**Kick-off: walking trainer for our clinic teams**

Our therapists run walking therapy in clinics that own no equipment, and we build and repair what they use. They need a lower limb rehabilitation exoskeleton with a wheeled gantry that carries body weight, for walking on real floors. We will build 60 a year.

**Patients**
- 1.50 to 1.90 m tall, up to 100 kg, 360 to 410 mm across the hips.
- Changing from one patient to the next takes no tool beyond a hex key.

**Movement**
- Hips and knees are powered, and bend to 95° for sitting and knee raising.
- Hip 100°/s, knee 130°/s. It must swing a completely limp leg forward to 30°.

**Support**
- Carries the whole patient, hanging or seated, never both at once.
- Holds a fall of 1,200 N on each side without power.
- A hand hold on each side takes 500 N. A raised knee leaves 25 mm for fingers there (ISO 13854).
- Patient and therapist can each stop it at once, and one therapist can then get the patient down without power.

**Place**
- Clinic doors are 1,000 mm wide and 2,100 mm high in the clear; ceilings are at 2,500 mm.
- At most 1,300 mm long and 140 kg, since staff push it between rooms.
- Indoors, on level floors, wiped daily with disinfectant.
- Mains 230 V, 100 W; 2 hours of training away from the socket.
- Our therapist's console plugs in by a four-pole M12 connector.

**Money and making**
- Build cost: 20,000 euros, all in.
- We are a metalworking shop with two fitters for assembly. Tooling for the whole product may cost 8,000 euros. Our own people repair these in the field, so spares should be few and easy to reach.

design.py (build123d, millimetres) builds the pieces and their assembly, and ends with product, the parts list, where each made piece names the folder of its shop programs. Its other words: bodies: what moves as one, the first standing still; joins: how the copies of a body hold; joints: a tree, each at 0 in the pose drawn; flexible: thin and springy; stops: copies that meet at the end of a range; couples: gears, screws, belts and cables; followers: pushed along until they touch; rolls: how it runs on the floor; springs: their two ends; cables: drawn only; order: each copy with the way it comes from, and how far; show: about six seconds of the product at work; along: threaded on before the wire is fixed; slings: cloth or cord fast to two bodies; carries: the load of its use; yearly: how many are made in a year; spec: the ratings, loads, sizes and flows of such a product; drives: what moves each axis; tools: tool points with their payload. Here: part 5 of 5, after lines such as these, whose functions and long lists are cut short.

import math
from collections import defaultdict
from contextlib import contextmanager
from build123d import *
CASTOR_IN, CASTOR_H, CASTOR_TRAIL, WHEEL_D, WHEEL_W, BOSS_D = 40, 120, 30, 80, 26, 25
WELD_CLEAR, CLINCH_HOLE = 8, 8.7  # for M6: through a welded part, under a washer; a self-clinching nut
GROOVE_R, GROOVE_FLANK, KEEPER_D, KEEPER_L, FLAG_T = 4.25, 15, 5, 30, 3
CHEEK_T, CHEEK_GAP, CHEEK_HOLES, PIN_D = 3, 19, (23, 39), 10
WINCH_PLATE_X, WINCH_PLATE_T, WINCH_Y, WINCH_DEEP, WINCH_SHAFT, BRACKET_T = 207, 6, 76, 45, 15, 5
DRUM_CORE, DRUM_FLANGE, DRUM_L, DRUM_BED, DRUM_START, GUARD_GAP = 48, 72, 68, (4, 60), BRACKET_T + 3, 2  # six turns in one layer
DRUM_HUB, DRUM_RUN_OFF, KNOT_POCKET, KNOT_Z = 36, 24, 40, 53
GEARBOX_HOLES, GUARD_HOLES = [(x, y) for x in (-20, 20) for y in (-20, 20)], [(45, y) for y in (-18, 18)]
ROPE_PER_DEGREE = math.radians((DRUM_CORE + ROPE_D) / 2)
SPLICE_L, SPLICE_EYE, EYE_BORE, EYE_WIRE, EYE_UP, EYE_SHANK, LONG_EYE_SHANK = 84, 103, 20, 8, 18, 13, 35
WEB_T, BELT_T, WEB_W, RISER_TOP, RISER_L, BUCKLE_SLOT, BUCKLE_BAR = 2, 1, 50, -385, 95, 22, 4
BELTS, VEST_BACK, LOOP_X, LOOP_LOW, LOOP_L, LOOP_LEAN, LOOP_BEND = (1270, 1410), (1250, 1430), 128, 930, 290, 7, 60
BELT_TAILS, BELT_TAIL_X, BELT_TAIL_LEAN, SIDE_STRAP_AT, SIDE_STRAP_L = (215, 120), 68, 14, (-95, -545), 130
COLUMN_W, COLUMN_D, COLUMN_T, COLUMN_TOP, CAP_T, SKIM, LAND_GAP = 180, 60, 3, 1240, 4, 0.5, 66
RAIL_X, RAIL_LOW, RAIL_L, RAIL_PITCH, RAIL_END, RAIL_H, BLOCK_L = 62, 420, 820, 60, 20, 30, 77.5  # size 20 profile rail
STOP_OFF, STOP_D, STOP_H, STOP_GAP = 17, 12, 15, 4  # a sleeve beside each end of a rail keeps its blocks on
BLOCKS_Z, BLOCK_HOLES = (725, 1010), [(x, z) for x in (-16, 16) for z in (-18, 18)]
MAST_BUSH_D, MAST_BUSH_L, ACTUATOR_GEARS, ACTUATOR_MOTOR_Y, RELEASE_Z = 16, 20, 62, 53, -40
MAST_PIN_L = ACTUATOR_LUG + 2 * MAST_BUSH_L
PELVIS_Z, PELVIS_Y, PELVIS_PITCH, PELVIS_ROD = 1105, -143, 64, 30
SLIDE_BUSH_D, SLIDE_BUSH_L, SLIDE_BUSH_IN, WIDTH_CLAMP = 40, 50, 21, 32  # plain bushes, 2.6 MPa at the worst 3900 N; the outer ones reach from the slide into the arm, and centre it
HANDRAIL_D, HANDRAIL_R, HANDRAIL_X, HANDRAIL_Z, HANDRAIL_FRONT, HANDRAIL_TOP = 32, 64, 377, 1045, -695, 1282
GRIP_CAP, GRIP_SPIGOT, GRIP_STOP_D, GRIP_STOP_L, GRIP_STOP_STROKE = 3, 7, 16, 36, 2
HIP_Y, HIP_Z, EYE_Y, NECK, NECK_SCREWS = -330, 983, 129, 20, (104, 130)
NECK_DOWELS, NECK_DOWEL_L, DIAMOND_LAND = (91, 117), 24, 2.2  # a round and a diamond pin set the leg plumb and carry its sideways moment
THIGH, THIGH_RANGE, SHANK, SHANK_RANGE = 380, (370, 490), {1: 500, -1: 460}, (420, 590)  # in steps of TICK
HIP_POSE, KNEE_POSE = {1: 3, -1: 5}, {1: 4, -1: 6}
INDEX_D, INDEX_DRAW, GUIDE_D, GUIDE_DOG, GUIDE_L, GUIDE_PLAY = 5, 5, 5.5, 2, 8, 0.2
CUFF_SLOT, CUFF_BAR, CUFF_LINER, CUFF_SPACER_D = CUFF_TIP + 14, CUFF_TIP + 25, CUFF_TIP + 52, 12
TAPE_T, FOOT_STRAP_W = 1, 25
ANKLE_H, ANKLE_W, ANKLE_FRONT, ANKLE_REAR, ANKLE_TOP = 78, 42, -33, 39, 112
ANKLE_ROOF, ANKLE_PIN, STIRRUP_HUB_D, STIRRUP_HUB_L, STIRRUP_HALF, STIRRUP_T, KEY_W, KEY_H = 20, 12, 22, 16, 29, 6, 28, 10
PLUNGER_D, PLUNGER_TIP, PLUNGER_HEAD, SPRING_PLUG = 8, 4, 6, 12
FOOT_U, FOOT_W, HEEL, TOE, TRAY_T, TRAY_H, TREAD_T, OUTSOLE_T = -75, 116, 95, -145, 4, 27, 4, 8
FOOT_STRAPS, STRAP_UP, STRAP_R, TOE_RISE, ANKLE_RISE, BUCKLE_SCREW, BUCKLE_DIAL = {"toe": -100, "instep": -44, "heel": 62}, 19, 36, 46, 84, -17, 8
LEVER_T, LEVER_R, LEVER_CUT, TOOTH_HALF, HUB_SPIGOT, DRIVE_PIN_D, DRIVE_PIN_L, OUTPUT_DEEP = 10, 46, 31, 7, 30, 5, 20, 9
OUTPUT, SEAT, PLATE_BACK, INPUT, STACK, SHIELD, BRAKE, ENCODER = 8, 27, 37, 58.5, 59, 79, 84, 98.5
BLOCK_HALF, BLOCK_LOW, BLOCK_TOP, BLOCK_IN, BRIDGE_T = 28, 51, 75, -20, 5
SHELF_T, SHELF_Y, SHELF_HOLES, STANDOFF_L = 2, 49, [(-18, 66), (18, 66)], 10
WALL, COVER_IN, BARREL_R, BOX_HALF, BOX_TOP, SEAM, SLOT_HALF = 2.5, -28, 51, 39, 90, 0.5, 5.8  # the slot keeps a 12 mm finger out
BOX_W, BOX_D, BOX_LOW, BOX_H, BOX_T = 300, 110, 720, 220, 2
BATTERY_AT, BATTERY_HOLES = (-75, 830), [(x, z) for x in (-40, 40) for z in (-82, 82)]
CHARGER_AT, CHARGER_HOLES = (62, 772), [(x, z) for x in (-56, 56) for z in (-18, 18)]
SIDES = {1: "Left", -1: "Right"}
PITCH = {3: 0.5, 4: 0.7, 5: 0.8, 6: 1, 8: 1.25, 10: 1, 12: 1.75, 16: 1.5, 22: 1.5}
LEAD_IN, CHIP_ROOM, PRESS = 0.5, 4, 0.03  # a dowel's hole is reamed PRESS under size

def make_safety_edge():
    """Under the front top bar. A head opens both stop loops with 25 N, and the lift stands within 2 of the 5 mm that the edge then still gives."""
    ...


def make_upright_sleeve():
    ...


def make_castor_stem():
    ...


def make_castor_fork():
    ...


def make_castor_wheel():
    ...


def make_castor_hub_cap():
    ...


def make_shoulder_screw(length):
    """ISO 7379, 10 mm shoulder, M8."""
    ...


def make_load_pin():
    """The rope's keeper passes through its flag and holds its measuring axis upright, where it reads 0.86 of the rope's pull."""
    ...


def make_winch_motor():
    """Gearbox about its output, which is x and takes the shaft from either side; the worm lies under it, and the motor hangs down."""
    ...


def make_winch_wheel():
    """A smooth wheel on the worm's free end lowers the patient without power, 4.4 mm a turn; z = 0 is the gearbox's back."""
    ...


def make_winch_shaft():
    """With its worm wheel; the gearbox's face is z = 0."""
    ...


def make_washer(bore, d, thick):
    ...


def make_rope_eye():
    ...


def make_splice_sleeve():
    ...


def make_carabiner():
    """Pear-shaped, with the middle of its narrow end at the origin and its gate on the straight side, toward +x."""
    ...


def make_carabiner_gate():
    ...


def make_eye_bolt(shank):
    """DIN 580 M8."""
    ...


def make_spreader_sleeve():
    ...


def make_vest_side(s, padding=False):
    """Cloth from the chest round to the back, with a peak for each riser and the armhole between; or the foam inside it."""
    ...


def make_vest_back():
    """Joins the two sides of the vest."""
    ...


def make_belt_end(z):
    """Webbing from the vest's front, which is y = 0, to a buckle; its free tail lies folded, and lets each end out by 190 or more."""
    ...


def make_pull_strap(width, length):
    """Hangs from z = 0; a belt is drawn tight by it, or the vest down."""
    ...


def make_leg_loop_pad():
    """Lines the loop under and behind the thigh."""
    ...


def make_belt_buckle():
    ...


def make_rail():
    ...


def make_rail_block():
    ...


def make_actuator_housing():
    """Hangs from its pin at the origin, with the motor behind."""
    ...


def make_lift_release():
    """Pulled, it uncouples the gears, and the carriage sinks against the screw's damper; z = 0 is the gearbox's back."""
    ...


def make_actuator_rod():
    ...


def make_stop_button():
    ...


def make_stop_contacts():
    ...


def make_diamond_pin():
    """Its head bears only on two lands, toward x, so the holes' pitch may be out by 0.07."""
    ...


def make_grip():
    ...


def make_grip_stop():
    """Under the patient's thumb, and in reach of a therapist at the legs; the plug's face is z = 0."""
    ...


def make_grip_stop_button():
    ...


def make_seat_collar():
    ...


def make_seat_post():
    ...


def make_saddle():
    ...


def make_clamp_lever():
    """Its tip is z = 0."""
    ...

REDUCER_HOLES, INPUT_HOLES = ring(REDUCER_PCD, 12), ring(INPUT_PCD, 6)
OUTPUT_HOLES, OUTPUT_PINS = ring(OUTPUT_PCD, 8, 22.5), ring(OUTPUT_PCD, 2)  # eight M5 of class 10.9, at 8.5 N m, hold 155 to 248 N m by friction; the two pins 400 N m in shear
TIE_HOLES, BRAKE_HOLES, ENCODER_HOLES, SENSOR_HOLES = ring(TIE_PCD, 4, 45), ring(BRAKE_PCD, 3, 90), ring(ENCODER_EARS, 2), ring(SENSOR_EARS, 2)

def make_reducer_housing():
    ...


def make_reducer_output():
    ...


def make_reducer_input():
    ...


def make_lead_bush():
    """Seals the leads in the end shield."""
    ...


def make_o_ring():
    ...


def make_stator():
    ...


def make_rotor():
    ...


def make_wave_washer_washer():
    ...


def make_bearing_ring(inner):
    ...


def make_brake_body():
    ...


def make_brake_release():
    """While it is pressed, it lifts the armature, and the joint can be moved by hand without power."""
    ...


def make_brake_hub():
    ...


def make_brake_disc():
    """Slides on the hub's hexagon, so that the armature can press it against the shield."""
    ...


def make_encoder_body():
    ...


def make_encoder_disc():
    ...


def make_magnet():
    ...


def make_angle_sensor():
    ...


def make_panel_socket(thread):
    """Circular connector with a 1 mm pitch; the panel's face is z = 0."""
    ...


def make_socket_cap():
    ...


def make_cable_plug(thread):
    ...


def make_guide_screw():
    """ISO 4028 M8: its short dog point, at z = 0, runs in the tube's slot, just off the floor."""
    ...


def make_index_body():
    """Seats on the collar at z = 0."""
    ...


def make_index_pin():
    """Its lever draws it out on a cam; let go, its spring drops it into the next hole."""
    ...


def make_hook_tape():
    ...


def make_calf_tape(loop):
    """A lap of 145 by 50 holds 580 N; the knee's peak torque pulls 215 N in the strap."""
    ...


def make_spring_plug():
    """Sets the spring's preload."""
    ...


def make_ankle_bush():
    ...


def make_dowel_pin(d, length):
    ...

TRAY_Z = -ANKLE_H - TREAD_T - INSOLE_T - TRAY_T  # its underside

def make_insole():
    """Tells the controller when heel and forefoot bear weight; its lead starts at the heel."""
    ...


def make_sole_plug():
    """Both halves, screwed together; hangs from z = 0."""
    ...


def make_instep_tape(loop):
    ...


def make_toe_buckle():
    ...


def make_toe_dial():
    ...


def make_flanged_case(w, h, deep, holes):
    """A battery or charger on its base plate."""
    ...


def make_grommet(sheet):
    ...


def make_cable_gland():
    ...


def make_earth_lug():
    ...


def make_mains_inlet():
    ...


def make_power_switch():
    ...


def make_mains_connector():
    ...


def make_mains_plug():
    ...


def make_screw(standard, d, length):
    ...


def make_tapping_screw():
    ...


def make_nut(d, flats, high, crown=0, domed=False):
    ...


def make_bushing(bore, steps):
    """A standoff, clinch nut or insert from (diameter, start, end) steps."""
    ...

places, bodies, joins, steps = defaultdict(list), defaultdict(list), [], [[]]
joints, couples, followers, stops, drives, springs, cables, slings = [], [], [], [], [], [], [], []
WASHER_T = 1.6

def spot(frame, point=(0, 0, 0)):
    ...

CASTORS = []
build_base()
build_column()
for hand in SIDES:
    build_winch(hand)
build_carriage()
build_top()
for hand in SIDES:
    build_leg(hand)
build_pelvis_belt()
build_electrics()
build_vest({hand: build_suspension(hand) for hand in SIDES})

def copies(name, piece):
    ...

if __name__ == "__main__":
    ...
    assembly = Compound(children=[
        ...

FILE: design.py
        *copies("Leg loop pad", make_leg_loop_pad()),  # Leg loop pad
        *copies("Right vest side", make_vest_side(-1)),  # Right vest side
        *copies("Right vest padding", make_vest_side(-1, padding=True)),  # Right vest padding
        *copies("Vest back", make_vest_back()),  # Vest back
        *copies("Waist belt", make_belt_end(BELTS[0])),  # Waist belt
        *copies("Chest belt", make_belt_end(BELTS[1])),  # Chest belt
        *copies("Waist belt pull", make_pull_strap(WEB_W - 2, BELT_TAILS[0])),  # Waist belt pull
        *copies("Chest belt pull", make_pull_strap(WEB_W - 2, BELT_TAILS[1])),  # Chest belt pull
        *copies("Side strap", make_pull_strap(FOOT_STRAP_W, SIDE_STRAP_L)),  # Side strap
        *copies("Washer M6", make_washer(6.4, 12, WASHER_T)),  # Washer M6
        *copies("Tapping screw", make_tapping_screw()),  # Tapping screw
        *copies("Castor stem", make_castor_stem()),  # Castor stem
        *copies("Castor fork", make_castor_fork()),  # Castor fork
        *copies("Castor hub cap", make_castor_hub_cap()),  # Castor hub cap
        *copies("Castor wheel", make_castor_wheel()),  # Castor wheel
        *copies("Clinch nut M6", make_bushing(6, [(CLINCH_HOLE, -0.9, 0), (11, 0, 4)])),  # Clinch nut M6
        *copies("Rail", make_rail()),  # Rail
        *copies("Rail block", make_rail_block()),  # Rail block
        *copies("Stop sleeve", make_washer(6.4, STOP_D, STOP_H)),  # Stop sleeve
        *copies("Column grommet", make_grommet(COLUMN_T)),  # Column grommet
        *copies("Stop button", make_stop_button()),  # Stop button
        *copies("Stop button nut", make_washer(22, 29, 6)),  # Stop button nut
        *copies("Stop contacts", make_stop_contacts()),  # Stop contacts
        *copies("Winch motor", make_winch_motor()),  # Winch motor
        *copies("Winch shaft", make_winch_shaft()),  # Winch shaft
        *copies("Winch hand wheel", make_winch_wheel()),  # Winch hand wheel
        *copies("Large washer M6", make_washer(6.4, 18, WASHER_T)),  # Large washer M6
        *copies("Actuator housing", make_actuator_housing()),  # Actuator housing
        *copies("Actuator rod", make_actuator_rod()),  # Actuator rod
        *copies("Lift release", make_lift_release()),  # Lift release
        *copies("Mast bush", make_bushing(PIN_D + 0.04, [(MAST_BUSH_D, 0, MAST_BUSH_L), (22, MAST_BUSH_L - 3, MAST_BUSH_L)])),  # Mast bush
        *copies("Mast pin", make_shoulder_screw(MAST_PIN_L)),  # Mast pin
        *copies("Lock nut M8", make_nut(8, 13, 6.8, 2.4)),  # Lock nut M8
        *copies("Rod pin", make_shoulder_screw(40)),  # Rod pin
        *copies("Seat collar", make_seat_collar()),  # Seat collar
        *copies("Seat post", make_seat_post()),  # Seat post
        *copies("Saddle", make_saddle()),  # Saddle
        *copies("Stop washer", make_washer(8.4, 36, 3)),  # Stop washer
        *copies("Slide bush", make_washer(PELVIS_ROD + 0.04, SLIDE_BUSH_D, SLIDE_BUSH_L)),  # Slide bush
        *copies("Rod washer", make_washer(8.4, 44, 3)),  # Rod washer
        *copies("Upright sleeve", make_upright_sleeve()),  # Upright sleeve
        *copies("Washer M8", make_washer(8.4, 16, WASHER_T)),  # Washer M8
        *copies("Dome nut M8", make_nut(8, 13, 6.4, 9.6, domed=True)),  # Dome nut M8
        *copies("Sheave pin", make_shoulder_screw(25)),  # Sheave pin
        *copies("Load pin", make_load_pin()),  # Load pin
        *copies("Rope keeper", make_bushing(3, [(KEEPER_D + PRESS, 0, KEEPER_L)])),  # Rope keeper
        *copies("Safety edge", make_safety_edge()),  # Safety edge
        *copies("Clamp lever", make_clamp_lever()),  # Clamp lever
        *copies("Guide screw", make_guide_screw()),  # Guide screw
        *copies("Index body", make_index_body()),  # Index body
        *copies("Index pin", make_index_pin()),  # Index pin
        *copies("Reducer housing", make_reducer_housing()),  # Reducer housing
        *copies("Reducer output", make_reducer_output()),  # Reducer output
        *copies("Reducer input", make_reducer_input()),  # Reducer input
        *copies("Drive pin", make_bushing(3, [(DRIVE_PIN_D + PRESS, 0, DRIVE_PIN_L)])),  # Drive pin
        *copies("Lever screw", make_screw("ISO4762", 5, 20)),  # Lever screw
        *copies("Motor rotor", make_rotor()),  # Motor rotor
        *copies("Motor stator", make_stator()),  # Motor stator
        *copies("Lead bush", make_lead_bush()),  # Lead bush
        *copies("O-ring", make_o_ring()),  # O-ring
        *copies("Bearing outer ring", make_bearing_ring(False)),  # Bearing outer ring
        *copies("Bearing inner ring", make_bearing_ring(True)),  # Bearing inner ring
        *copies("Wave washer", make_wave_washer_washer()),  # Wave washer
        *copies("Brake body", make_brake_body()),  # Brake body
        *copies("Brake disc", make_brake_disc()),  # Brake disc
        *copies("Brake hub", make_brake_hub()),  # Brake hub
        *copies("Brake release", make_brake_release()),  # Brake release
        *copies("Encoder body", make_encoder_body()),  # Encoder body
        *copies("Encoder disc", make_encoder_disc()),  # Encoder disc
        *copies("Magnet", make_magnet()),  # Magnet
        *copies("Angle sensor", make_angle_sensor()),  # Angle sensor
        *copies("Standoff", make_bushing(3, [(4.2, 0, STANDOFF_L)])),  # Standoff
        *copies("Panel socket", make_panel_socket(12)),  # Panel socket
        *copies("Socket nut", make_nut(12, 17, 3)),  # Socket nut
        *copies("Cable plug", make_cable_plug(12)),  # Cable plug
        *copies("Feed socket", make_panel_socket(17)),  # Feed socket
        *copies("Feed socket nut", make_nut(17, 22, 3)),  # Feed socket nut
        *copies("Feed plug", make_cable_plug(17)),  # Feed plug
        *copies("Lock nut M6", make_nut(6, 10, 5.2, 1.8)),  # Lock nut M6
        *copies("Hook tape", make_hook_tape()),  # Hook tape
        *copies("Calf hook tape", make_calf_tape(loop=False)),  # Calf hook tape
        *copies("Calf loop tape", make_calf_tape(loop=True)),  # Calf loop tape
        *copies("Instep hook tape", make_instep_tape(loop=False)),  # Instep hook tape
        *copies("Instep loop tape", make_instep_tape(loop=True)),  # Instep loop tape
        *copies("Cuff spacer", make_washer(5.3, CUFF_SPACER_D, BLOCK_IN - COVER_IN)),  # Cuff spacer
        *copies("Strap washer", make_washer(4.3, 12, WASHER_T)),  # Strap washer
        *copies("Insert M4", make_bushing(4, [(5, -6, 0)])),  # Insert M4
        *copies("Toe buckle", make_toe_buckle()),  # Toe buckle
        *copies("Toe dial", make_toe_dial()),  # Toe dial
        *copies("Ankle bush", make_ankle_bush()),  # Ankle bush
        *copies("Ankle pin", make_dowel_pin(ANKLE_PIN, 40)),  # Ankle pin
        *copies("Spring plug", make_spring_plug()),  # Spring plug
        *copies("Sole sensor", make_insole()),  # Sole sensor
        *copies("Sole plug", make_sole_plug()),  # Sole plug
        *copies("Handrail dowel", make_dowel_pin(8, 20)),  # Handrail dowel
        *copies("Hip dowel", make_dowel_pin(8, NECK_DOWEL_L)),  # Hip dowel
        *copies("Diamond pin", make_diamond_pin()),  # Diamond pin
        *copies("Grip", make_grip()),  # Grip
        *copies("Grip stop", make_grip_stop()),  # Grip stop
        *copies("Grip stop button", make_grip_stop_button()),  # Grip stop button
        *copies("Grip stop nut", make_nut(GRIP_STOP_D, 19, 3)),  # Grip stop nut
        *copies("Earth stud", make_dowel_pin(4, 12)),  # Earth stud
        *copies("Earth lock washer", make_washer(4.3, 8, 0.9)),  # Earth lock washer
        *copies("Earth lug", make_earth_lug()),  # Earth lug
        *copies("Earth nut", make_nut(4, 7, 3.2)),  # Earth nut
        *copies("Clinch nut M4", make_bushing(4, [(5.4, -0.9, 0), (7.9, 0, 2)])),  # Clinch nut M4
        *copies("Cable gland", make_cable_gland()),  # Cable gland
        *copies("Gland nut", make_nut(16, 22, 5)),  # Gland nut
        *copies("Socket cap", make_socket_cap()),  # Socket cap
        *copies("Box grommet", make_grommet(COLUMN_T + BOX_T)),  # Box grommet
        *copies("Battery", make_flanged_case(100, 150, 66, BATTERY_HOLES)),  # Battery
        *copies("Charger", make_flanged_case(100, 52, 35, CHARGER_HOLES)),  # Charger
        *copies("Mains inlet", make_mains_inlet()),  # Mains inlet
        *copies("Power switch", make_power_switch()),  # Power switch
        *copies("Mains connector", make_mains_connector()),  # Mains connector
        *copies("Mains plug", make_mains_plug()),  # Mains plug
        *copies("Spreader sleeve", make_spreader_sleeve()),  # Spreader sleeve
        *copies("Carabiner", make_carabiner()),  # Carabiner
        *copies("Carabiner gate", make_carabiner_gate()),  # Carabiner gate
        *copies("Eye bolt", make_eye_bolt(EYE_SHANK)),  # Eye bolt
        *copies("Long eye bolt", make_eye_bolt(LONG_EYE_SHANK)),  # Long eye bolt
        *copies("Rope eye", make_rope_eye()),  # Rope eye
        *copies("Splice sleeve", make_splice_sleeve()),  # Splice sleeve
        *copies("Belt buckle", make_belt_buckle()),  # Belt buckle
        *copies("Button screw M4x8", make_screw("ISO7380", 4, 8)),  # Button screw M4x8
        *copies("Button screw M4x10", make_screw("ISO7380", 4, 10)),  # Button screw M4x10
        *copies("Button screw M4x16", make_screw("ISO7380", 4, 16)),  # Button screw M4x16
        *copies("Button screw M6x8", make_screw("ISO7380", 6, 8)),  # Button screw M6x8
        *copies("Button screw M6x16", make_screw("ISO7380", 6, 16)),  # Button screw M6x16
        *copies("Button screw M6x40", make_screw("ISO7380", 6, 40)),  # Button screw M6x40
        *copies("Button screw M8x16", make_screw("ISO7380", 8, 16)),  # Button screw M8x16
        *copies("Screw M3x6", make_screw("ISO4762", 3, 6)),  # Screw M3x6
        *copies("Screw M3x8", make_screw("ISO4762", 3, 8)),  # Screw M3x8
        *copies("Screw M3x16", make_screw("ISO4762", 3, 16)),  # Screw M3x16
        *copies("Screw M3x20", make_screw("ISO4762", 3, 20)),  # Screw M3x20
        *copies("Screw M4x10", make_screw("ISO4762", 4, 10)),  # Screw M4x10
        *copies("Screw M4x12", make_screw("ISO4762", 4, 12)),  # Screw M4x12
        *copies("Screw M4x55", make_screw("ISO4762", 4, 55)),  # Screw M4x55
        *copies("Screw M5x12", make_screw("ISO4762", 5, 12)),  # Screw M5x12
        *copies("Screw M5x16", make_screw("ISO4762", 5, 16)),  # Screw M5x16
        *copies("Screw M5x20", make_screw("ISO4762", 5, 20)),  # Screw M5x20
        *copies("Screw M6x10", make_screw("ISO4762", 6, 10)),  # Screw M6x10
        *copies("Screw M6x12", make_screw("ISO4762", 6, 12)),  # Screw M6x12
        *copies("Screw M6x16", make_screw("ISO4762", 6, 16)),  # Screw M6x16
        *copies("Screw M6x25", make_screw("ISO4762", 6, 25)),  # Screw M6x25
        *copies("Screw M6x30", make_screw("ISO4762", 6, 30)),  # Screw M6x30
        *copies("Screw M6x45", make_screw("ISO4762", 6, 45)),  # Screw M6x45
        *copies("Screw M8x40", make_screw("ISO4762", 8, 40)),  # Screw M8x40
        *copies("Screw M8x60", make_screw("ISO4762", 8, 60)),  # Screw M8x60
        *copies("Set screw M6x8", make_screw("ISO4026", 6, 8)),  # Set screw M6x8
        *copies("Sunk screw M5x10", make_screw("ISO10642", 5, 10)),  # Sunk screw M5x10
        *copies("Sunk screw M5x12", make_screw("ISO10642", 5, 12)),  # Sunk screw M5x12
        *copies("Sunk screw M5x16", make_screw("ISO10642", 5, 16)),  # Sunk screw M5x16
        *copies("Sunk screw M5x25", make_screw("ISO10642", 5, 25)),  # Sunk screw M5x25
        *copies("Sunk screw M8x20", make_screw("ISO10642", 8, 20)),  # Sunk screw M8x20
    ])

CASTOR = "medical swivel castor 80 mm with brake, M12 stem, 100 kg"
RAIL = "profile rail and carriage 20, standard, 820 long, 17.8 kN"
ACTUATOR = "electric linear actuator 24 V, 3000 N, 15 mm/s, 6 A, stroke 400, self-locking, with end switches, multi-turn potentiometer and a sprung, damped hand release"
WINCH = "motor with bevel and worm gearbox 24 V, 40 N m, 50 N m peak, 5 rpm, 2.6 A, self-locking, with multi-turn absolute encoder and hand wheel on the worm"
REDUCER = "strain wave reducer size 20, high-torque hollow-shaft unit with crossed roller bearing, ratio 120, 64 N m average, 113 N m peak"
MOTOR = "frameless torque motor 70 x 10, bore 40, 0.75 N m, 2.1 N m peak, 24 V, 3000 rpm, 12 A, Hall sensors"
HOLDING_BRAKE = "thin spring-applied brake 0.6 N m, 24 V 7 W, bore 8, 56 x 14.5, with a sprung hand release"
KIT_ENCODER = "incremental kit encoder 30 mm, bore 8, 4096 steps, 5 V"
CARABINER = "forged carabiner 64 x 6 with a sprung locking gate, 10 kN"
CONNECTOR = "circular panel connector M12 x 1, L-coded, 4 poles, 63 V 16 A"
STOP_BUTTON = "mushroom stop button IEC 60947-5-5 for a 22.3 hole, 40 mm head, twist release, 2 NC, 10 A"
GRIP_STOP = "latching push switch for a 16 mm hole, flat 20 mm button, 2 NC with positive opening, 30 V 3 A"
CALF_TAPE, INSTEP_TAPE = "sew-on hook and loop tape 50 x 145, 8 N/cm2 in shear", "sew-on hook and loop tape 25 x 165, 8 N/cm2 in shear"
TOE_BUCKLE = "dial buckle for a 40 mm strap, a clip that grips the tongue"
INDEX = "sprung index plunger M10 x 1 with a cam lever, hardened pin 5, travel 5"


def made(folder, material, finish):
    return {"folder": folder, "material": material, "finish": finish}


def unit(name, material, finish, grams, threads=()):
    return {"bought": name, "material": material, "finish": finish, "grams": grams, **({"threads": list(threads)} if threads else {})}


def male(d, start, end, pitch=None):
    return {"male": True, "d": d, "pitch": pitch or PITCH[d], "from": list(start), "to": list(end)}


def tapped(d, points, start, end, pitch=None):
    return [{**male(d, (x, y, start), (x, y, end), pitch), "male": False} for x, y in points]


def sole_depth(hip, knee, ankle):
    """How far the lower of heel and toe lies under the hip."""
    links = THIGH * math.cos(math.radians(hip)) + (SHANK[1] - ANKLE_H) * math.cos(math.radians(hip - knee))
    return links - min(Vector(0, y, TRAY_Z - OUTSOLE_T).rotate(Axis.X, knee - hip - ankle).Z for y in (TOE - 2, HEEL + 2))


def pose(lift, left, right, seconds, **more):
    """Hip, knee and ankle of each leg. The ropes follow the lift, and the pelvis floats on the leg that reaches the floor."""
    move = {"lift": lift, "float": round(max(0, max(sole_depth(*left), sole_depth(*right)) + SOLE_CLEAR - HIP_Z - lift), 1), **more}
    for (s, side), (hip, knee, ankle) in zip(SIDES.items(), (left, right)):
        side = side.lower()
        move |= {f"{side} hip": hip - HIP_POSE[s], f"{side} knee": knee - KNEE_POSE[s], f"{side} ankle": ankle, f"{side} winch": -lift / ROPE_PER_DEGREE}
    return {"move": move, "seconds": seconds}


def gait(keys, parts=4):
    """Goes through the phases of a walk, each (left leg, right leg, way rolled), in parts so short that the stance foot stays on the floor."""
    mix = lambda a, b, k: a + (b - a) * k / parts
    return [{**pose(WALKING, *[[mix(a, b, k) for a, b in zip(*leg)] for leg in zip(start[:2], end[:2])], PHASE / parts, roll=mix(start[2], end[2], k)), "steady": True}
            for start, end in zip(keys, keys[1:]) for k in range(1, parts + 1)]


WALKING, SITTING, STEP = -105, -250, 335  # the lift's two heights; the length of a step, which keeps a shoe 25 clear of the sill and 15 of its pad
PHASE, SOLE_CLEAR = 0.4, 1.5  # seconds for each phase of a step; from the lower sole to the floor
STAND, FIRST, RAISED = (3, 5, 2), (15, 15, 0), (60, 60, 0)  # hip, knee, ankle
STANCE = [STAND, (-5, 7, 12), (10, 42, 3)]  # mid-stance, heel-off, toe-off
SWING = [(30, 60, 0), (17, 3, 0), (14, 14, 0)]  # mid-swing, heel strike, loading
STEP_ROLL = (0, 125, 245)  # how far the gantry has rolled at each of these
phases = [(*legs[::s], k * STEP + rolled) for k, s in enumerate(SIDES) for legs, rolled in zip(zip(SWING, STANCE), STEP_ROLL)]
walk = gait([(STAND, STAND, 0), (FIRST, STAND, 0), *phases, (SWING[0], STAND, 2 * STEP)])
lengthen = [{"move": move, "seconds": 0.2} for move in ({"right shank length pin": INDEX_DRAW}, {"right shank length": SHANK[1] - SHANK[-1]}, {"right shank length pin": 0})]


product = {
    "name": "Lower-limb rehabilitation exoskeleton with weight-support gantry",
    "yearly": 60,
    "pieces": {
        "Sill": made("sill", "aluminium 6061-T6", "aluminium"),
        "Runner": made("runner", "structural steel S355", "white paint"),
        "Castor boss": made("castor_boss", "mild steel S235", "white paint"),
        "Upright": made("upright", "structural steel S355", "white paint"),
        "Brace": made("brace", "structural steel S355", "white paint"),
        "Sill tab": made("sill_tab", "mild steel S235", "white paint"),
        "Middle tube": made("middle_tube", "structural steel S355", "white paint"),
        "Middle flange": made("middle_flange", "mild steel S235", "white paint"),
        "Winch plate": made("winch_plate", "structural steel S355", "light grey paint"),
        "End cap": made("end_cap", "ABS", "#c4c7cb plastic"),
        "Column channel": made("column_channel", "mild steel S235", "light grey paint"),
        "Column back": made("column_back", "mild steel S235", "light grey paint"),
        "Column cap": made("column_cap", "mild steel S235", "light grey paint"),
        "Mast cheek": made("mast_cheek", "mild steel S235", "light grey paint"),
        "Float spring": made("float_spring", "spring steel", "blackened steel"),
        "Rail strip": made("rail_strip", "aluminium 6061-T6", "aluminium"),
        "Foot angle": made("foot_angle", "mild steel S235", "light grey paint"),
        "Sill pad": made("sill_pad", "foam", "#303133 foam"),
        "Column pad": made("column_pad", "foam", "#303133 foam"),
        "Winch bracket": made("winch_bracket", "structural steel S355", "light grey paint"),
        "Drum": made("drum", "aluminium 6061-T6", "black anodised"),
        "Drum guard": made("drum_guard", "PA12", "#303133 paint"),
        "Carriage plate": made("carriage_plate", "aluminium 6061-T6", "#a9adb2 paint"),
        "Pelvis cheek": made("pelvis_cheek", "aluminium 6061-T6", "black anodised"),
        "Pelvis rod": made("pelvis_rod", "hardened shaft steel", "chrome"),
        "Lift fork": made("lift_fork", "aluminium 6061-T6", "aluminium"),
        "Cheek prop": made("cheek_prop", "aluminium 6061-T6", "aluminium"),
        "Saddle plate": made("saddle_plate", "mild steel S235", "light grey paint"),
        "Saddle arm": made("saddle_arm", "mild steel S235", "light grey paint"),
        "Seat tube": made("seat_tube", "mild steel S235", "light grey paint"),
        "Back plate": made("back_plate", "aluminium 6061-T6", "aluminium"),
        "Back pad": made("back_pad", "foam", "#1f1f21 foam"),
        "Top loop": made("top_loop", "structural steel S355", "white paint"),
        "Stub": made("stub", "mild steel S235", "white paint"),
        "Nut bar": made("nut_bar", "mild steel S235", "white paint"),
        "Collar half": made("collar_half", "aluminium 6061-T6", "aluminium"),
        "Top bar": made("top_bar", "structural steel S355", "light grey paint"),
        "Nut plate": made("nut_plate", "mild steel S235", "zinc steel"),
        "Sheave cheek": made("sheave_cheek", "stainless steel 304", "stainless steel"),
        "Sheave": made("sheave", "acetal (POM)", "#3a3a3c plastic"),
        "Hip slide": made("hip_slide", "aluminium 6061-T6", "black anodised"),
        "Hip arm": made("hip_arm", "aluminium 6061-T6", "black anodised"),
        "Hip bracket": made("hip_bracket", "aluminium 7075-T6", "black anodised"),
        "Rotor shaft": made("rotor_shaft", "steel C45", "blackened steel"),
        "Motor housing": made("motor_housing", "aluminium 6061-T6", "aluminium"),
        "End shield": made("end_shield", "steel C45", "blackened steel"),
        "Output hub": made("output_hub", "aluminium 7075-T6", "aluminium"),
        "Hip lever": made("hip_lever", "alloy steel 42CrMo4", "blackened steel"),
        "Stop bridge": made("stop_bridge", "aluminium 7075-T6", "aluminium"),
        "Board shelf": made("board_shelf", "aluminium 5052-H32", "aluminium"),
        "Driver board": made("driver_board", "FR4", "green"),
        "Left hip outer cover": made("left_hip_outer_cover", "PA12", "#303133 paint"),
        "Left hip inner cover": made("left_hip_inner_cover", "PA12", "#303133 paint"),
        "Left hip lid": made("left_hip_lid", "PA12", "#303133 paint"),
        "Thigh tube": made("thigh_tube", "alloy steel 42CrMo4", "chrome"),
        "Knee bracket": made("knee_bracket", "aluminium 6061-T6", "black anodised"),
        "Knee lever": made("knee_lever", "aluminium 7075-T6", "black anodised"),
        "Thigh sleeve": made("thigh_sleeve", "aluminium 7075-T6", "aluminium"),
        "Left knee outer cover": made("left_knee_outer_cover", "PA12", "#303133 paint"),
        "Left knee inner cover": made("left_knee_inner_cover", "PA12", "#303133 paint"),
        "Knee lid": made("knee_lid", "PA12", "#303133 paint"),
        "Knee pad": made("knee_pad", "foam", "#303133 foam"),
        "Left thigh cuff": made("left_thigh_cuff", "aluminium 5052-H32", "black anodised"),
        "Thigh liner": made("thigh_liner", "foam", "#1f1f21 foam"),
        "Thigh strap": made("thigh_strap", "fabric", "#2a2a2c fabric"),
        "Strap bar": made("strap_bar", "stainless steel 304", "stainless steel"),
        "Thigh pad": made("thigh_pad", "fabric", "#333335 fabric"),
        "Pad binding": made("pad_binding", "fabric", "#2a2a2c fabric"),
        "Shank tube": made("shank_tube", "alloy steel 42CrMo4", "chrome"),
        "Ankle housing": made("ankle_housing", "aluminium 6061-T6", "black anodised"),
        "Left calf cuff": made("left_calf_cuff", "PA12", "#303133 paint"),
        "Shank sleeve": made("shank_sleeve", "aluminium 7075-T6", "aluminium"),
        "Calf liner": made("calf_liner", "foam", "#1f1f21 foam"),
        "Inner calf strap": made("inner_calf_strap", "fabric", "#2a2a2c fabric"),
        "Outer calf strap": made("outer_calf_strap", "fabric", "#2a2a2c fabric"),
        "Ankle spring": made("ankle_spring", "spring steel", "bright steel"),
        "Ankle plunger": made("ankle_plunger", "alloy steel 42CrMo4", "blackened steel"),
        "Left stirrup": made("left_stirrup", "structural steel S355", "#2b2c2e paint"),
        "Stirrup hub": made("stirrup_hub", "structural steel S355", "#2b2c2e paint"),
        "Foot tray": made("foot_tray", "aluminium 5052-H32", "black anodised"),
        "Tread": made("tread", "rubber", "black rubber"),
        "Outsole": made("outsole", "rubber", "black rubber"),
        "Toe strap": made("toe_strap", "fabric", "#2a2a2c fabric"),
        "Toe tongue": made("toe_tongue", "fabric", "#2a2a2c fabric"),
        "Lower instep strap": made("lower_instep_strap", "fabric", "#2a2a2c fabric"),
        "Upper instep strap": made("upper_instep_strap", "fabric", "#2a2a2c fabric"),
        "Heel strap": made("heel_strap", "fabric", "#2a2a2c fabric"),
        "Left handrail": made("left_handrail", "structural steel S355", "#d5d7da paint"),
        "Handrail hub": made("handrail_hub", "structural steel S355", "#2b2c2e paint"),
        "Grip plug": made("grip_plug", "aluminium 6061-T6", "aluminium"),
        "Right hip outer cover": made("right_hip_outer_cover", "PA12", "#303133 paint"),
        "Right hip inner cover": made("right_hip_inner_cover", "PA12", "#303133 paint"),
        "Right hip lid": made("right_hip_lid", "PA12", "#303133 paint"),
        "Right knee outer cover": made("right_knee_outer_cover", "PA12", "#303133 paint"),
        "Right knee inner cover": made("right_knee_inner_cover", "PA12", "#303133 paint"),
        "Right thigh cuff": made("right_thigh_cuff", "aluminium 5052-H32", "black anodised"),
        "Right calf cuff": made("right_calf_cuff", "PA12", "#303133 paint"),
        "Right stirrup": made("right_stirrup", "structural steel S355", "#2b2c2e paint"),
        "Right handrail": made("right_handrail", "structural steel S355", "#d5d7da paint"),
        "Pelvis belt": made("pelvis_belt", "fabric", "#2a2a2c fabric"),
        "Box tray": made("box_tray", "aluminium 5052-H32", "aluminium"),
        "Controller board": made("controller_board", "FR4", "green"),
        "Box lid": made("box_lid", "aluminium 5052-H32", "aluminium"),
        "Spreader bar": made("spreader_bar", "aluminium 7075-T6", "aluminium"),
        "Left vest side": made("left_vest_side", "fabric", "#3f5a78 fabric"),
        "Left vest padding": made("left_vest_padding", "foam", "#232c3e foam"),
        "Riser": made("riser", "fabric", "#3f78d8 fabric"),
        "Front hanger loop": made("front_hanger_loop", "fabric", "#d8344c fabric"),
        "Rear hanger loop": made("rear_hanger_loop", "fabric", "#d8344c fabric"),
        "Front hanger cover": made("front_hanger_cover", "fabric", "#d8344c fabric"),
        "Rear hanger cover": made("rear_hanger_cover", "fabric", "#d8344c fabric"),
        "Red spare loop": made("spare_loop", "fabric", "#d8344c fabric"),
        "Yellow spare loop": made("spare_loop", "fabric", "#ecc63c fabric"),
        "Blue spare loop": made("spare_loop", "fabric", "#3f78d8 fabric"),
        "Leg loop": made("leg_loop", "fabric", "#2a2a2c fabric"),
        "Leg loop anchor": made("leg_loop_anchor", "fabric", "#2a2a2c fabric"),
        "Leg loop pad": made("leg_loop_pad", "fabric", "#34506e fabric"),
        "Right vest side": made("right_vest_side", "fabric", "#3f5a78 fabric"),
        "Right vest padding": made("right_vest_padding", "foam", "#232c3e foam"),
        "Vest back": made("vest_back", "fabric", "#232c3e fabric"),
        "Waist belt": made("waist_belt", "fabric", "#2a2a2c fabric"),
        "Chest belt": made("chest_belt", "fabric", "#2a2a2c fabric"),
        "Waist belt pull": made("waist_belt_pull", "fabric", "#2a2a2c fabric"),
        "Chest belt pull": made("chest_belt_pull", "fabric", "#2a2a2c fabric"),
        "Side strap": made("side_strap", "fabric", "#2a2a2c fabric"),
        "Washer M6": {"bought": "ISO7089 M6"},
        "Tapping screw": {"bought": "TAPPING 4.2x9.5"},
        "Castor stem": unit(CASTOR, "steel", "zinc steel", 90, [male(12, (0, 0, CASTOR_H), (0, 0, CASTOR_H + 22))]),
        "Castor fork": unit(CASTOR, "PA6-GF30", "white plastic", 240),
        "Castor hub cap": unit(CASTOR, "PA6", "#3c3e42 plastic", 3),
        "Castor wheel": unit(CASTOR, "polyurethane on PA6", "#8d9094 plastic", 150),
        "Clinch nut M6": {"bought": "CLINCH M6"},
        "Rail": unit(RAIL, "bearing steel", "ground steel", 1810),
        "Rail block": unit(RAIL, "bearing steel", "ground steel", 300, tapped(5, BLOCK_HOLES, RAIL_H, RAIL_H - 8)),
        "Stop sleeve": unit("spacer sleeve 6.4 x 12 x 15", "steel", "zinc steel", 9.5),
        "Column grommet": unit("rubber grommet 8 x 14 for 3 mm sheet", "rubber", "black rubber", 1),
        "Stop button": unit(STOP_BUTTON, "PA6", "red plastic", 28, [male(22, (0, 0, 0), (0, 0, -13))]),
        "Stop button nut": unit(STOP_BUTTON, "PA6", "grey plastic", 4, tapped(22, [(0, 0)], 0, 6)),
        "Stop contacts": unit(STOP_BUTTON, "PA6", "grey plastic", 28),
        "Winch motor": unit(WINCH, "aluminium and steel", "light grey paint", 1250, [{**male(5, (s * WINCH_DEEP / 2, y, z), (s * (WINCH_DEEP / 2 - 12), y, z)), "male": False} for s in SIDES for y, z in GEARBOX_HOLES]),
        "Winch shaft": unit(WINCH, "alloy steel", "bright steel", 240, tapped(6, [(0, 0)], DRUM_START + DRUM_HUB - 0.5, DRUM_START + DRUM_HUB - 16.5)),
        "Winch hand wheel": unit(WINCH, "steel worm, PA6 wheel", "black plastic", 120),
        "Large washer M6": unit("large washer ISO 7093 M6", "steel", "zinc steel", 3),
        "Actuator housing": unit(ACTUATOR, "aluminium and zinc", "aluminium", 1780),
        "Actuator rod": unit(ACTUATOR, "stainless steel", "chrome", 1000),
        "Lift release": unit(ACTUATOR, "steel and PA6", "red plastic", 20),
        "Mast bush": unit("flanged sintered bush ISO 2795 10 x 16 x 20, flange 22", "oiled sintered bronze", "bronze", 20),
        "Mast pin": unit("shoulder screw ISO 7379 10 x 70, M8", "alloy steel", "zinc steel", 58, [male(8, (0, 0, -MAST_PIN_L), (0, 0, -MAST_PIN_L - 13))]),
        "Lock nut M8": {"bought": "ISO7040 M8"},
        "Rod pin": unit("shoulder screw ISO 7379 10 x 40, M8", "alloy steel", "zinc steel", 40, [male(8, (0, 0, -40), (0, 0, -53))]),
        "Seat collar": unit("quick-release seat clamp 31.8", "aluminium", "#d03a3a paint", 45),
        "Seat post": unit("seat post 27.2 with height scale and tapped end plug", "aluminium", "black anodised", 230, tapped(8, [(0, 0)], 0, 18)),
        "Saddle": unit("bicycle saddle with its clamp for a 27.2 post", "foam on PA6", "#2e2e30 plastic", 480),
        "Stop washer": unit("mudguard washer 8.4 x 36 x 3", "stainless steel", "bright steel", 22),
        "Slide bush": unit("compact plain linear bush 30 x 40 x 50, self-lubricating, 15 kN static", "aluminium with a PTFE liner", "aluminium", 73),
        "Rod washer": unit("mudguard washer 8.4 x 44 x 3", "stainless steel", "bright steel", 34),
        "Upright sleeve": unit("foam grip tube 45 x 56, 185 long", "foam", "black foam", 25),
        "Washer M8": {"bought": "ISO7089 M8"},
        "Dome nut M8": {"bought": "DIN1587 M8"},
        "Sheave pin": unit("shoulder screw ISO 7379 10 x 25, M8", "alloy steel", "zinc steel", 31, [male(8, (0, 0, -25), (0, 0, -38))]),
        "Load pin": unit("load pin 10 x 25, M8, with anti-rotation flag, 2 kN, strain gauge bridge 5 V", "stainless steel", "bright steel", 46, [male(8, (0, 0, -25), (0, 0, -38))]),
        "Rope keeper": unit("slotted spring pin ISO 8752 5 x 30", "stainless spring steel", "bright steel", 2.9),
        "Safety edge": unit("self-adhesive safety edge ISO 13856-2, 25 x 8 x 570, two NC contact chains, 30 V 2 A", "rubber EPDM", "light grey plastic", 85),
        "Clamp lever": unit("clamping lever M6 x 12, lever 30 mm, with a brass tip", "zinc", "chrome", 22, [male(6, (0, 0, 0), (0, 0, 12))]),
        "Guide screw": unit("socket set screw with dog point ISO 4028 M8 x 8, with thread lock", "alloy steel", "zinc steel", 2, [male(8, (0, 0, GUIDE_L), (0, 0, GUIDE_DOG))]),
        "Index body": unit(INDEX, "stainless steel", "bright steel", 13, [male(10, (0, 0, 0), (0, 0, -5.5))]),
        "Index pin": unit(INDEX, "stainless steel", "chrome", 14),
        "Reducer housing": unit(REDUCER, "alloy steel", "grey steel", 938),

        "Reducer output": unit(REDUCER, "bearing steel", "bright steel", 276, tapped(5, OUTPUT_HOLES, OUTPUT, OUTPUT + OUTPUT_DEEP)),
        "Reducer input": unit(REDUCER, "alloy steel", "bright steel", 120, tapped(3, INPUT_HOLES, INPUT, INPUT - 4.5)),
        "Drive pin": unit("slotted spring pin ISO 8752 5 x 20", "spring steel", "blackened steel", 1.9),
        "Lever screw": unit("socket head cap screw ISO 4762 M5 x 20, class 10.9", "alloy steel", "blackened steel", 4.6, [male(5, (0, 0, 0), (0, 0, -20))]),
        "Motor rotor": unit(MOTOR, "steel and NdFeB", "grey steel", 52),
        "Motor stator": unit(MOTOR, "electrical steel and copper", "copper", 175),
        "Lead bush": unit("sealing insert for two leads, 9.8 x 5", "rubber NBR", "black rubber", 0.4),
        "O-ring": {"bought": "ORING 74x1.5"},
        "Bearing outer ring": {"bought": "BEARING 688"},
        "Bearing inner ring": {"bought": "BEARING 688"},
        "Wave washer": {**unit("wave spring washer for bearing 625, 15.6 x 12.8 x 0.2, 20 N", "spring steel", "bright steel", 0.098), "flexible": True},
        "Brake body": unit(HOLDING_BRAKE, "steel", "zinc steel", 170, tapped(3, ENCODER_HOLES, ENCODER, ENCODER - 5)),
        "Brake disc": unit(HOLDING_BRAKE, "steel with linings", "grey steel", 16),
        "Brake hub": unit(HOLDING_BRAKE, "steel", "grey steel", 3),
        "Brake release": unit(HOLDING_BRAKE, "steel", "red paint", 6),
        "Encoder body": unit(KIT_ENCODER, "PBT", "black plastic", 6),
        "Encoder disc": unit(KIT_ENCODER, "aluminium", "aluminium", 4),
        "Magnet": unit("encoder magnet 6 x 3, NdFeB N35H, magnetised across its diameter", "NdFeB", "bright steel", 0.64),
        "Angle sensor": unit("absolute magnetic on-axis encoder module, 14 bit, SPI, 3.3 V", "PBT", "black plastic", 5),
        "Standoff": {"bought": "STANDOFF M3x10"},
        "Panel socket": unit(CONNECTOR, "nickel-plated brass", "chrome", 16, [male(12, (0, 0, 0), (0, 0, -10), 1), male(12, (0, 0, 4), (0, 0, 13), 1)]),
        "Socket nut": unit("panel nut M12 x 1", "nickel-plated brass", "chrome", 3, tapped(12, [(0, 0)], 0, 3, 1)),
        "Cable plug": unit("circular cable plug M12 x 1, L-coded, 4 poles, 63 V 16 A", "nickel-plated brass", "#b9c8e6 plastic", 32, tapped(12, [(0, 0)], 5, 13.2, 1)),
        "Feed socket": unit("circular panel connector M17 x 1, 4 poles 63 V 20 A and 4 for signals", "nickel-plated brass", "chrome", 28, [male(17, (0, 0, 0), (0, 0, -10), 1), male(17, (0, 0, 4), (0, 0, 13), 1)]),
        "Feed socket nut": unit("panel nut M17 x 1", "nickel-plated brass", "chrome", 5, tapped(17, [(0, 0)], 0, 3, 1)),
        "Feed plug": unit("circular cable plug M17 x 1, 4 poles 63 V 20 A and 4 for signals", "nickel-plated brass", "black plastic", 55, tapped(17, [(0, 0)], 5, 13.2, 1)),
        "Lock nut M6": {"bought": "ISO7040 M6"},
        "Hook tape": unit("self-adhesive hook tape, 44 x 50", "PA6", "black fabric", 1.5),
        "Calf hook tape": unit(CALF_TAPE, "nylon fabric", "black fabric", 2.5),
        "Calf loop tape": unit(CALF_TAPE, "nylon fabric", "black fabric", 2.5),
        "Instep hook tape": unit(INSTEP_TAPE, "nylon fabric", "black fabric", 1.5),
        "Instep loop tape": unit(INSTEP_TAPE, "nylon fabric", "black fabric", 1.5),
        "Cuff spacer": unit("spacer sleeve 5.3 x 12 x 8", "steel", "zinc steel", 5.7),
        "Strap washer": unit("thick washer DIN 7349 M4", "steel", "blackened steel", 1.2),
        "Insert M4": {"bought": "INSERT M4x6"},
        "Toe buckle": unit(TOE_BUCKLE, "PA6", "black plastic", 16, tapped(4, [(BUCKLE_SCREW, 0)], 0, 8)),
        "Toe dial": unit(TOE_BUCKLE, "zinc", "chrome", 8),
        "Ankle bush": unit("flanged composite bush 12 x 14 x 12, flange 20", "mild steel strip with sintered bronze and PTFE lining", "tin-plated steel", 5),
        "Ankle pin": {"bought": "ISO2338 12x40"},
        "Spring plug": unit("socket set screw DIN 913 M16 x 1.5 x 12", "alloy steel", "blackened steel", 14, [male(16, (0, 0, 0), (0, 0, -SPRING_PLUG))]),
        "Sole sensor": unit("film insole sensor 237 x 94, force sensing resistors at heel and forefoot, 3.3 V", "PET", "black plastic", 25),
        "Sole plug": unit("in-line cable plug and socket M8, 3 poles, 30 V 3 A", "nickel-plated brass and TPU", "#5b6f9a plastic", 12),
        "Handrail dowel": {"bought": "ISO2338 8x20"},
        "Hip dowel": {"bought": "ISO2338 8x24"},
        "Diamond pin": unit("diamond locating pin, head 8 g6 x 12, shank 8 m6 x 12", "hardened steel", "ground steel", 8),
        "Grip": unit("foam grip tube 32 x 46, 375 long", "foam", "#45474a foam", 55),
        "Grip stop": unit(GRIP_STOP, "aluminium and PA6", "grey plastic", 12, [male(GRIP_STOP_D, (0, 0, 0), (0, 0, -16), 1)]),
        "Grip stop button": unit(GRIP_STOP, "PA6", "red plastic", 1),
        "Grip stop nut": unit("panel nut M16 x 1", "nickel-plated brass", "chrome", 3, tapped(GRIP_STOP_D, [(0, 0)], 0, 3, 1)),
        "Earth stud": {"bought": "STUD M4x12"},
        "Earth lock washer": unit("serrated lock washer DIN 6798 A M4", "spring steel", "zinc steel", 0.3),
        "Earth lug": unit("crimp ring terminal M4, 1.5 mm2", "tinned copper", "tin", 1),
        "Earth nut": {"bought": "ISO4032 M4"},
        "Clinch nut M4": {"bought": "CLINCH M4"},
        "Cable gland": unit("cable gland M16 x 1.5, cable 4.5 to 10 mm, nylon", "PA6", "black plastic", 6.4, [male(16, (0, 0, 0), (0, 0, -7))]),
        "Gland nut": unit("lock nut M16 x 1.5, nylon", "PA6", "black plastic", 1.3, tapped(16, [(0, 0)], 0, 5)),
        "Socket cap": unit("screw cap for an M12 x 1 connector", "PA6", "black plastic", 1.5, tapped(12, [(0, 0)], 5, 13.2, 1)),
        "Box grommet": unit("rubber grommet 8 x 14 for 5 mm sheet", "rubber", "black rubber", 1),
        "Battery": unit("lithium battery pack 25.2 V 15 Ah 80 A, with protection board and thermistor", "ABS V0 case", "blue plastic", 1900),
        "Charger": unit("medical battery charger 230 V to 29.4 V 3 A 90 W, enclosed", "aluminium", "aluminium", 290),
        "Mains inlet": unit("IEC C14 inlet with fuse and two-pole switch, snap-in, 250 V 10 A", "PA6 V0", "black plastic", 28),
        "Power switch": unit("rocker switch 21 x 15, snap-in, 30 V 6 A", "PA6 V0", "black plastic", 5),
        "Mains connector": unit("IEC C13 connector of the mains cord, 250 V 10 A", "PVC", "black plastic", 30),
        "Mains plug": unit("earthed mains plug GB 2099, 250 V 10 A", "PVC", "black plastic", 35),
        "Spreader sleeve": unit("foam grip tube 25 x 34, 349 long, punched", "foam", "black foam", 25),
        "Carabiner": unit(CARABINER, "stainless steel", "bright steel", 25),
        "Carabiner gate": unit(CARABINER, "stainless steel", "bright steel", 6),
        "Eye bolt": unit("eye bolt DIN 580 M8", "stainless steel", "bright steel", 50, [male(8, (0, 0, 0), (0, 0, -EYE_SHANK))]),
        "Long eye bolt": unit("eye bolt DIN 580 M8 with long shank, 35", "stainless steel", "bright steel", 57, [male(8, (0, 0, 0), (0, 0, -LONG_EYE_SHANK))]),
        "Rope eye": unit("sewn eye of a dynamic nylon rope 8 mm, EN 892, 12 kN", "nylon rope", "black nylon", 14),
        "Splice sleeve": unit("adhesive-lined heat-shrink sleeve 16 mm", "rubber", "#3d9be0 plastic", 6),
        "Belt buckle": unit("side-release buckle 50 mm, adjustable at both ends: a clip whose ladder bars grip the webbing", "acetal", "#55565a plastic", 28),
        "Button screw M4x8": {"bought": "ISO7380 M4x8"},
        "Button screw M4x10": {"bought": "ISO7380 M4x10"},
        "Button screw M4x16": {"bought": "ISO7380 M4x16"},
        "Button screw M6x8": {"bought": "ISO7380 M6x8"},
        "Button screw M6x16": {"bought": "ISO7380 M6x16"},
        "Button screw M6x40": {"bought": "ISO7380 M6x40"},
        "Button screw M8x16": {"bought": "ISO7380 M8x16"},
        "Screw M3x6": {"bought": "ISO4762 M3x6", "finish": "zinc steel"},
        "Screw M3x8": {"bought": "ISO4762 M3x8", "finish": "zinc steel"},
        "Screw M3x16": {"bought": "ISO4762 M3x16", "finish": "zinc steel"},
        "Screw M3x20": {"bought": "ISO4762 M3x20", "finish": "zinc steel"},
        "Screw M4x10": {"bought": "ISO4762 M4x10", "finish": "zinc steel"},
        "Screw M4x12": {"bought": "ISO4762 M4x12", "finish": "zinc steel"},
        "Screw M4x55": {"bought": "ISO4762 M4x55", "finish": "zinc steel"},
        "Screw M5x12": {"bought": "ISO4762 M5x12", "finish": "zinc steel"},
        "Screw M5x16": {"bought": "ISO4762 M5x16", "finish": "zinc steel"},
        "Screw M5x20": {"bought": "ISO4762 M5x20", "finish": "zinc steel"},
        "Screw M6x10": {"bought": "ISO4762 M6x10", "finish": "zinc steel"},
        "Screw M6x12": {"bought": "ISO4762 M6x12", "finish": "zinc steel"},
        "Screw M6x16": {"bought": "ISO4762 M6x16", "finish": "zinc steel"},
        "Screw M6x25": {"bought": "ISO4762 M6x25", "finish": "zinc steel"},
        "Screw M6x30": {"bought": "ISO4762 M6x30", "finish": "zinc steel"},
        "Screw M6x45": {"bought": "ISO4762 M6x45", "finish": "zinc steel"},
        "Screw M8x40": {"bought": "ISO4762 M8x40", "finish": "zinc steel"},
        "Screw M8x60": {"bought": "ISO4762 M8x60", "finish": "zinc steel"},
        "Set screw M6x8": {"bought": "ISO4026 M6x8"},
        "Sunk screw M5x10": {"bought": "ISO10642 M5x10"},
        "Sunk screw M5x12": {"bought": "ISO10642 M5x12"},
        "Sunk screw M5x16": {"bought": "ISO10642 M5x16"},
        "Sunk screw M5x25": {"bought": "ISO10642 M5x25"},
        "Sunk screw M8x20": {"bought": "ISO10642 M8x20"},
    },
    "bodies": dict(bodies),
    "joins": joins,
    "joints": joints,
    "stops": stops,
    "couples": couples,
    "followers": followers,
    "drives": drives,
    "springs": springs,
    "slings": slings,
    "tools": [{"on": f"Foot tray-{k + 1}", "at": spot(place, (0, -60, TRAY_T)), "payload_kg": 3} for k, place in enumerate(places["Foot tray"])],
    "rolls": {"along": [0, -1, 0], "wheels": CASTORS},  # no wheel is driven: the stance leg pushes the gantry along
    "carries": [{"on": ["Spreader bar-1"], "newtons": 500}, {"on": ["Spreader bar-2"], "newtons": 500}, {"on": ["Saddle-1"], "newtons": 1000}],  # a patient of 100 kg, in the vest or on the saddle, never both at once
    # Mains 230 V, 0.5 A: cord, fused and switched inlet, charger; box and lid are earthed at studs of their own.
    # Battery rail 25.2 V, 60 A fuse: battery (80 A) and charger (29.4 V, 3 A, through a diode and a 5 A fuse) to the controller board; the rocker switch, behind a 2 A fuse, turns on its logic.
    # Drive rail 25.2 V, 43 A with every drive at its rating and 75 A at their peaks, with a surge clamp: through two relays in series, which close after a precharge, and each break 80 A at 60 V DC.
    #   The two stop buttons on the column (yellow leads), the stop switch in each grip (black) and the safety edge over the head (white) each have a contact in each relay's coil;
    #   the controller reads both loops, and arms again only at the therapist's word, if neither relay has welded and the charger is dead.
    #   Each joint has a pair and a 15 A blade fuse of its own (9 A at rated torque and speed, 16 A peak): gland, feed socket, hip driver board; the knee's pair and CAN go on by the second hip socket and the knee socket.
    #   Each driver board: motor phases (12 A, 20 A peak) and Hall sensors, brake (24 V, 0.3 A), motor encoder and angle sensor; at the knee also the sole sensor.
    #   Lift actuator (6 A, 10 A fuse) and both winches (2.6 A each): bridges on the controller board. Their cables bring back the lift's potentiometer, the winches' encoders and the load pins.
    # Without power, the hand wheels lower the vest, the lift's release lowers the carriage, and the button in each lid frees that joint.
    # Logic rails 12 V, 5 V and 3.3 V, 0.5 A: converters on each board. The therapist's console plugs into the socket on the box's right side.
    # A cable with several cores is drawn to its power plug only
    "cables": cables,
    "order": steps[0],
    "show": [*lengthen, pose(-84, STAND, STAND, 0.7), pose(WALKING, STAND, STAND, 0.2), *walk,
             pose(-80, RAISED, STAND, 0.4), pose(-80, RAISED, RAISED, 0.4), pose(SITTING, RAISED, RAISED, 0.7), pose(0, (30, 40, 0), (30, 40, 0), 0.8)],
    "spec": {"grams": 110000,
             "volts": 230, "watts": 100, "run_hours": 2,
             "loads": [{"on": f"Spreader bar-{k}", "newtons": 1200, "way": [0, 0, -1]} for k in (1, 2)]  # a fall, held without power
             + [{"on": f"{side} handrail-1", "newtons": 500, "way": [0, 0, -1], "at": [s * HANDRAIL_X, HANDRAIL_FRONT, HANDRAIL_TOP - 100]} for s, side in SIDES.items()]},
}
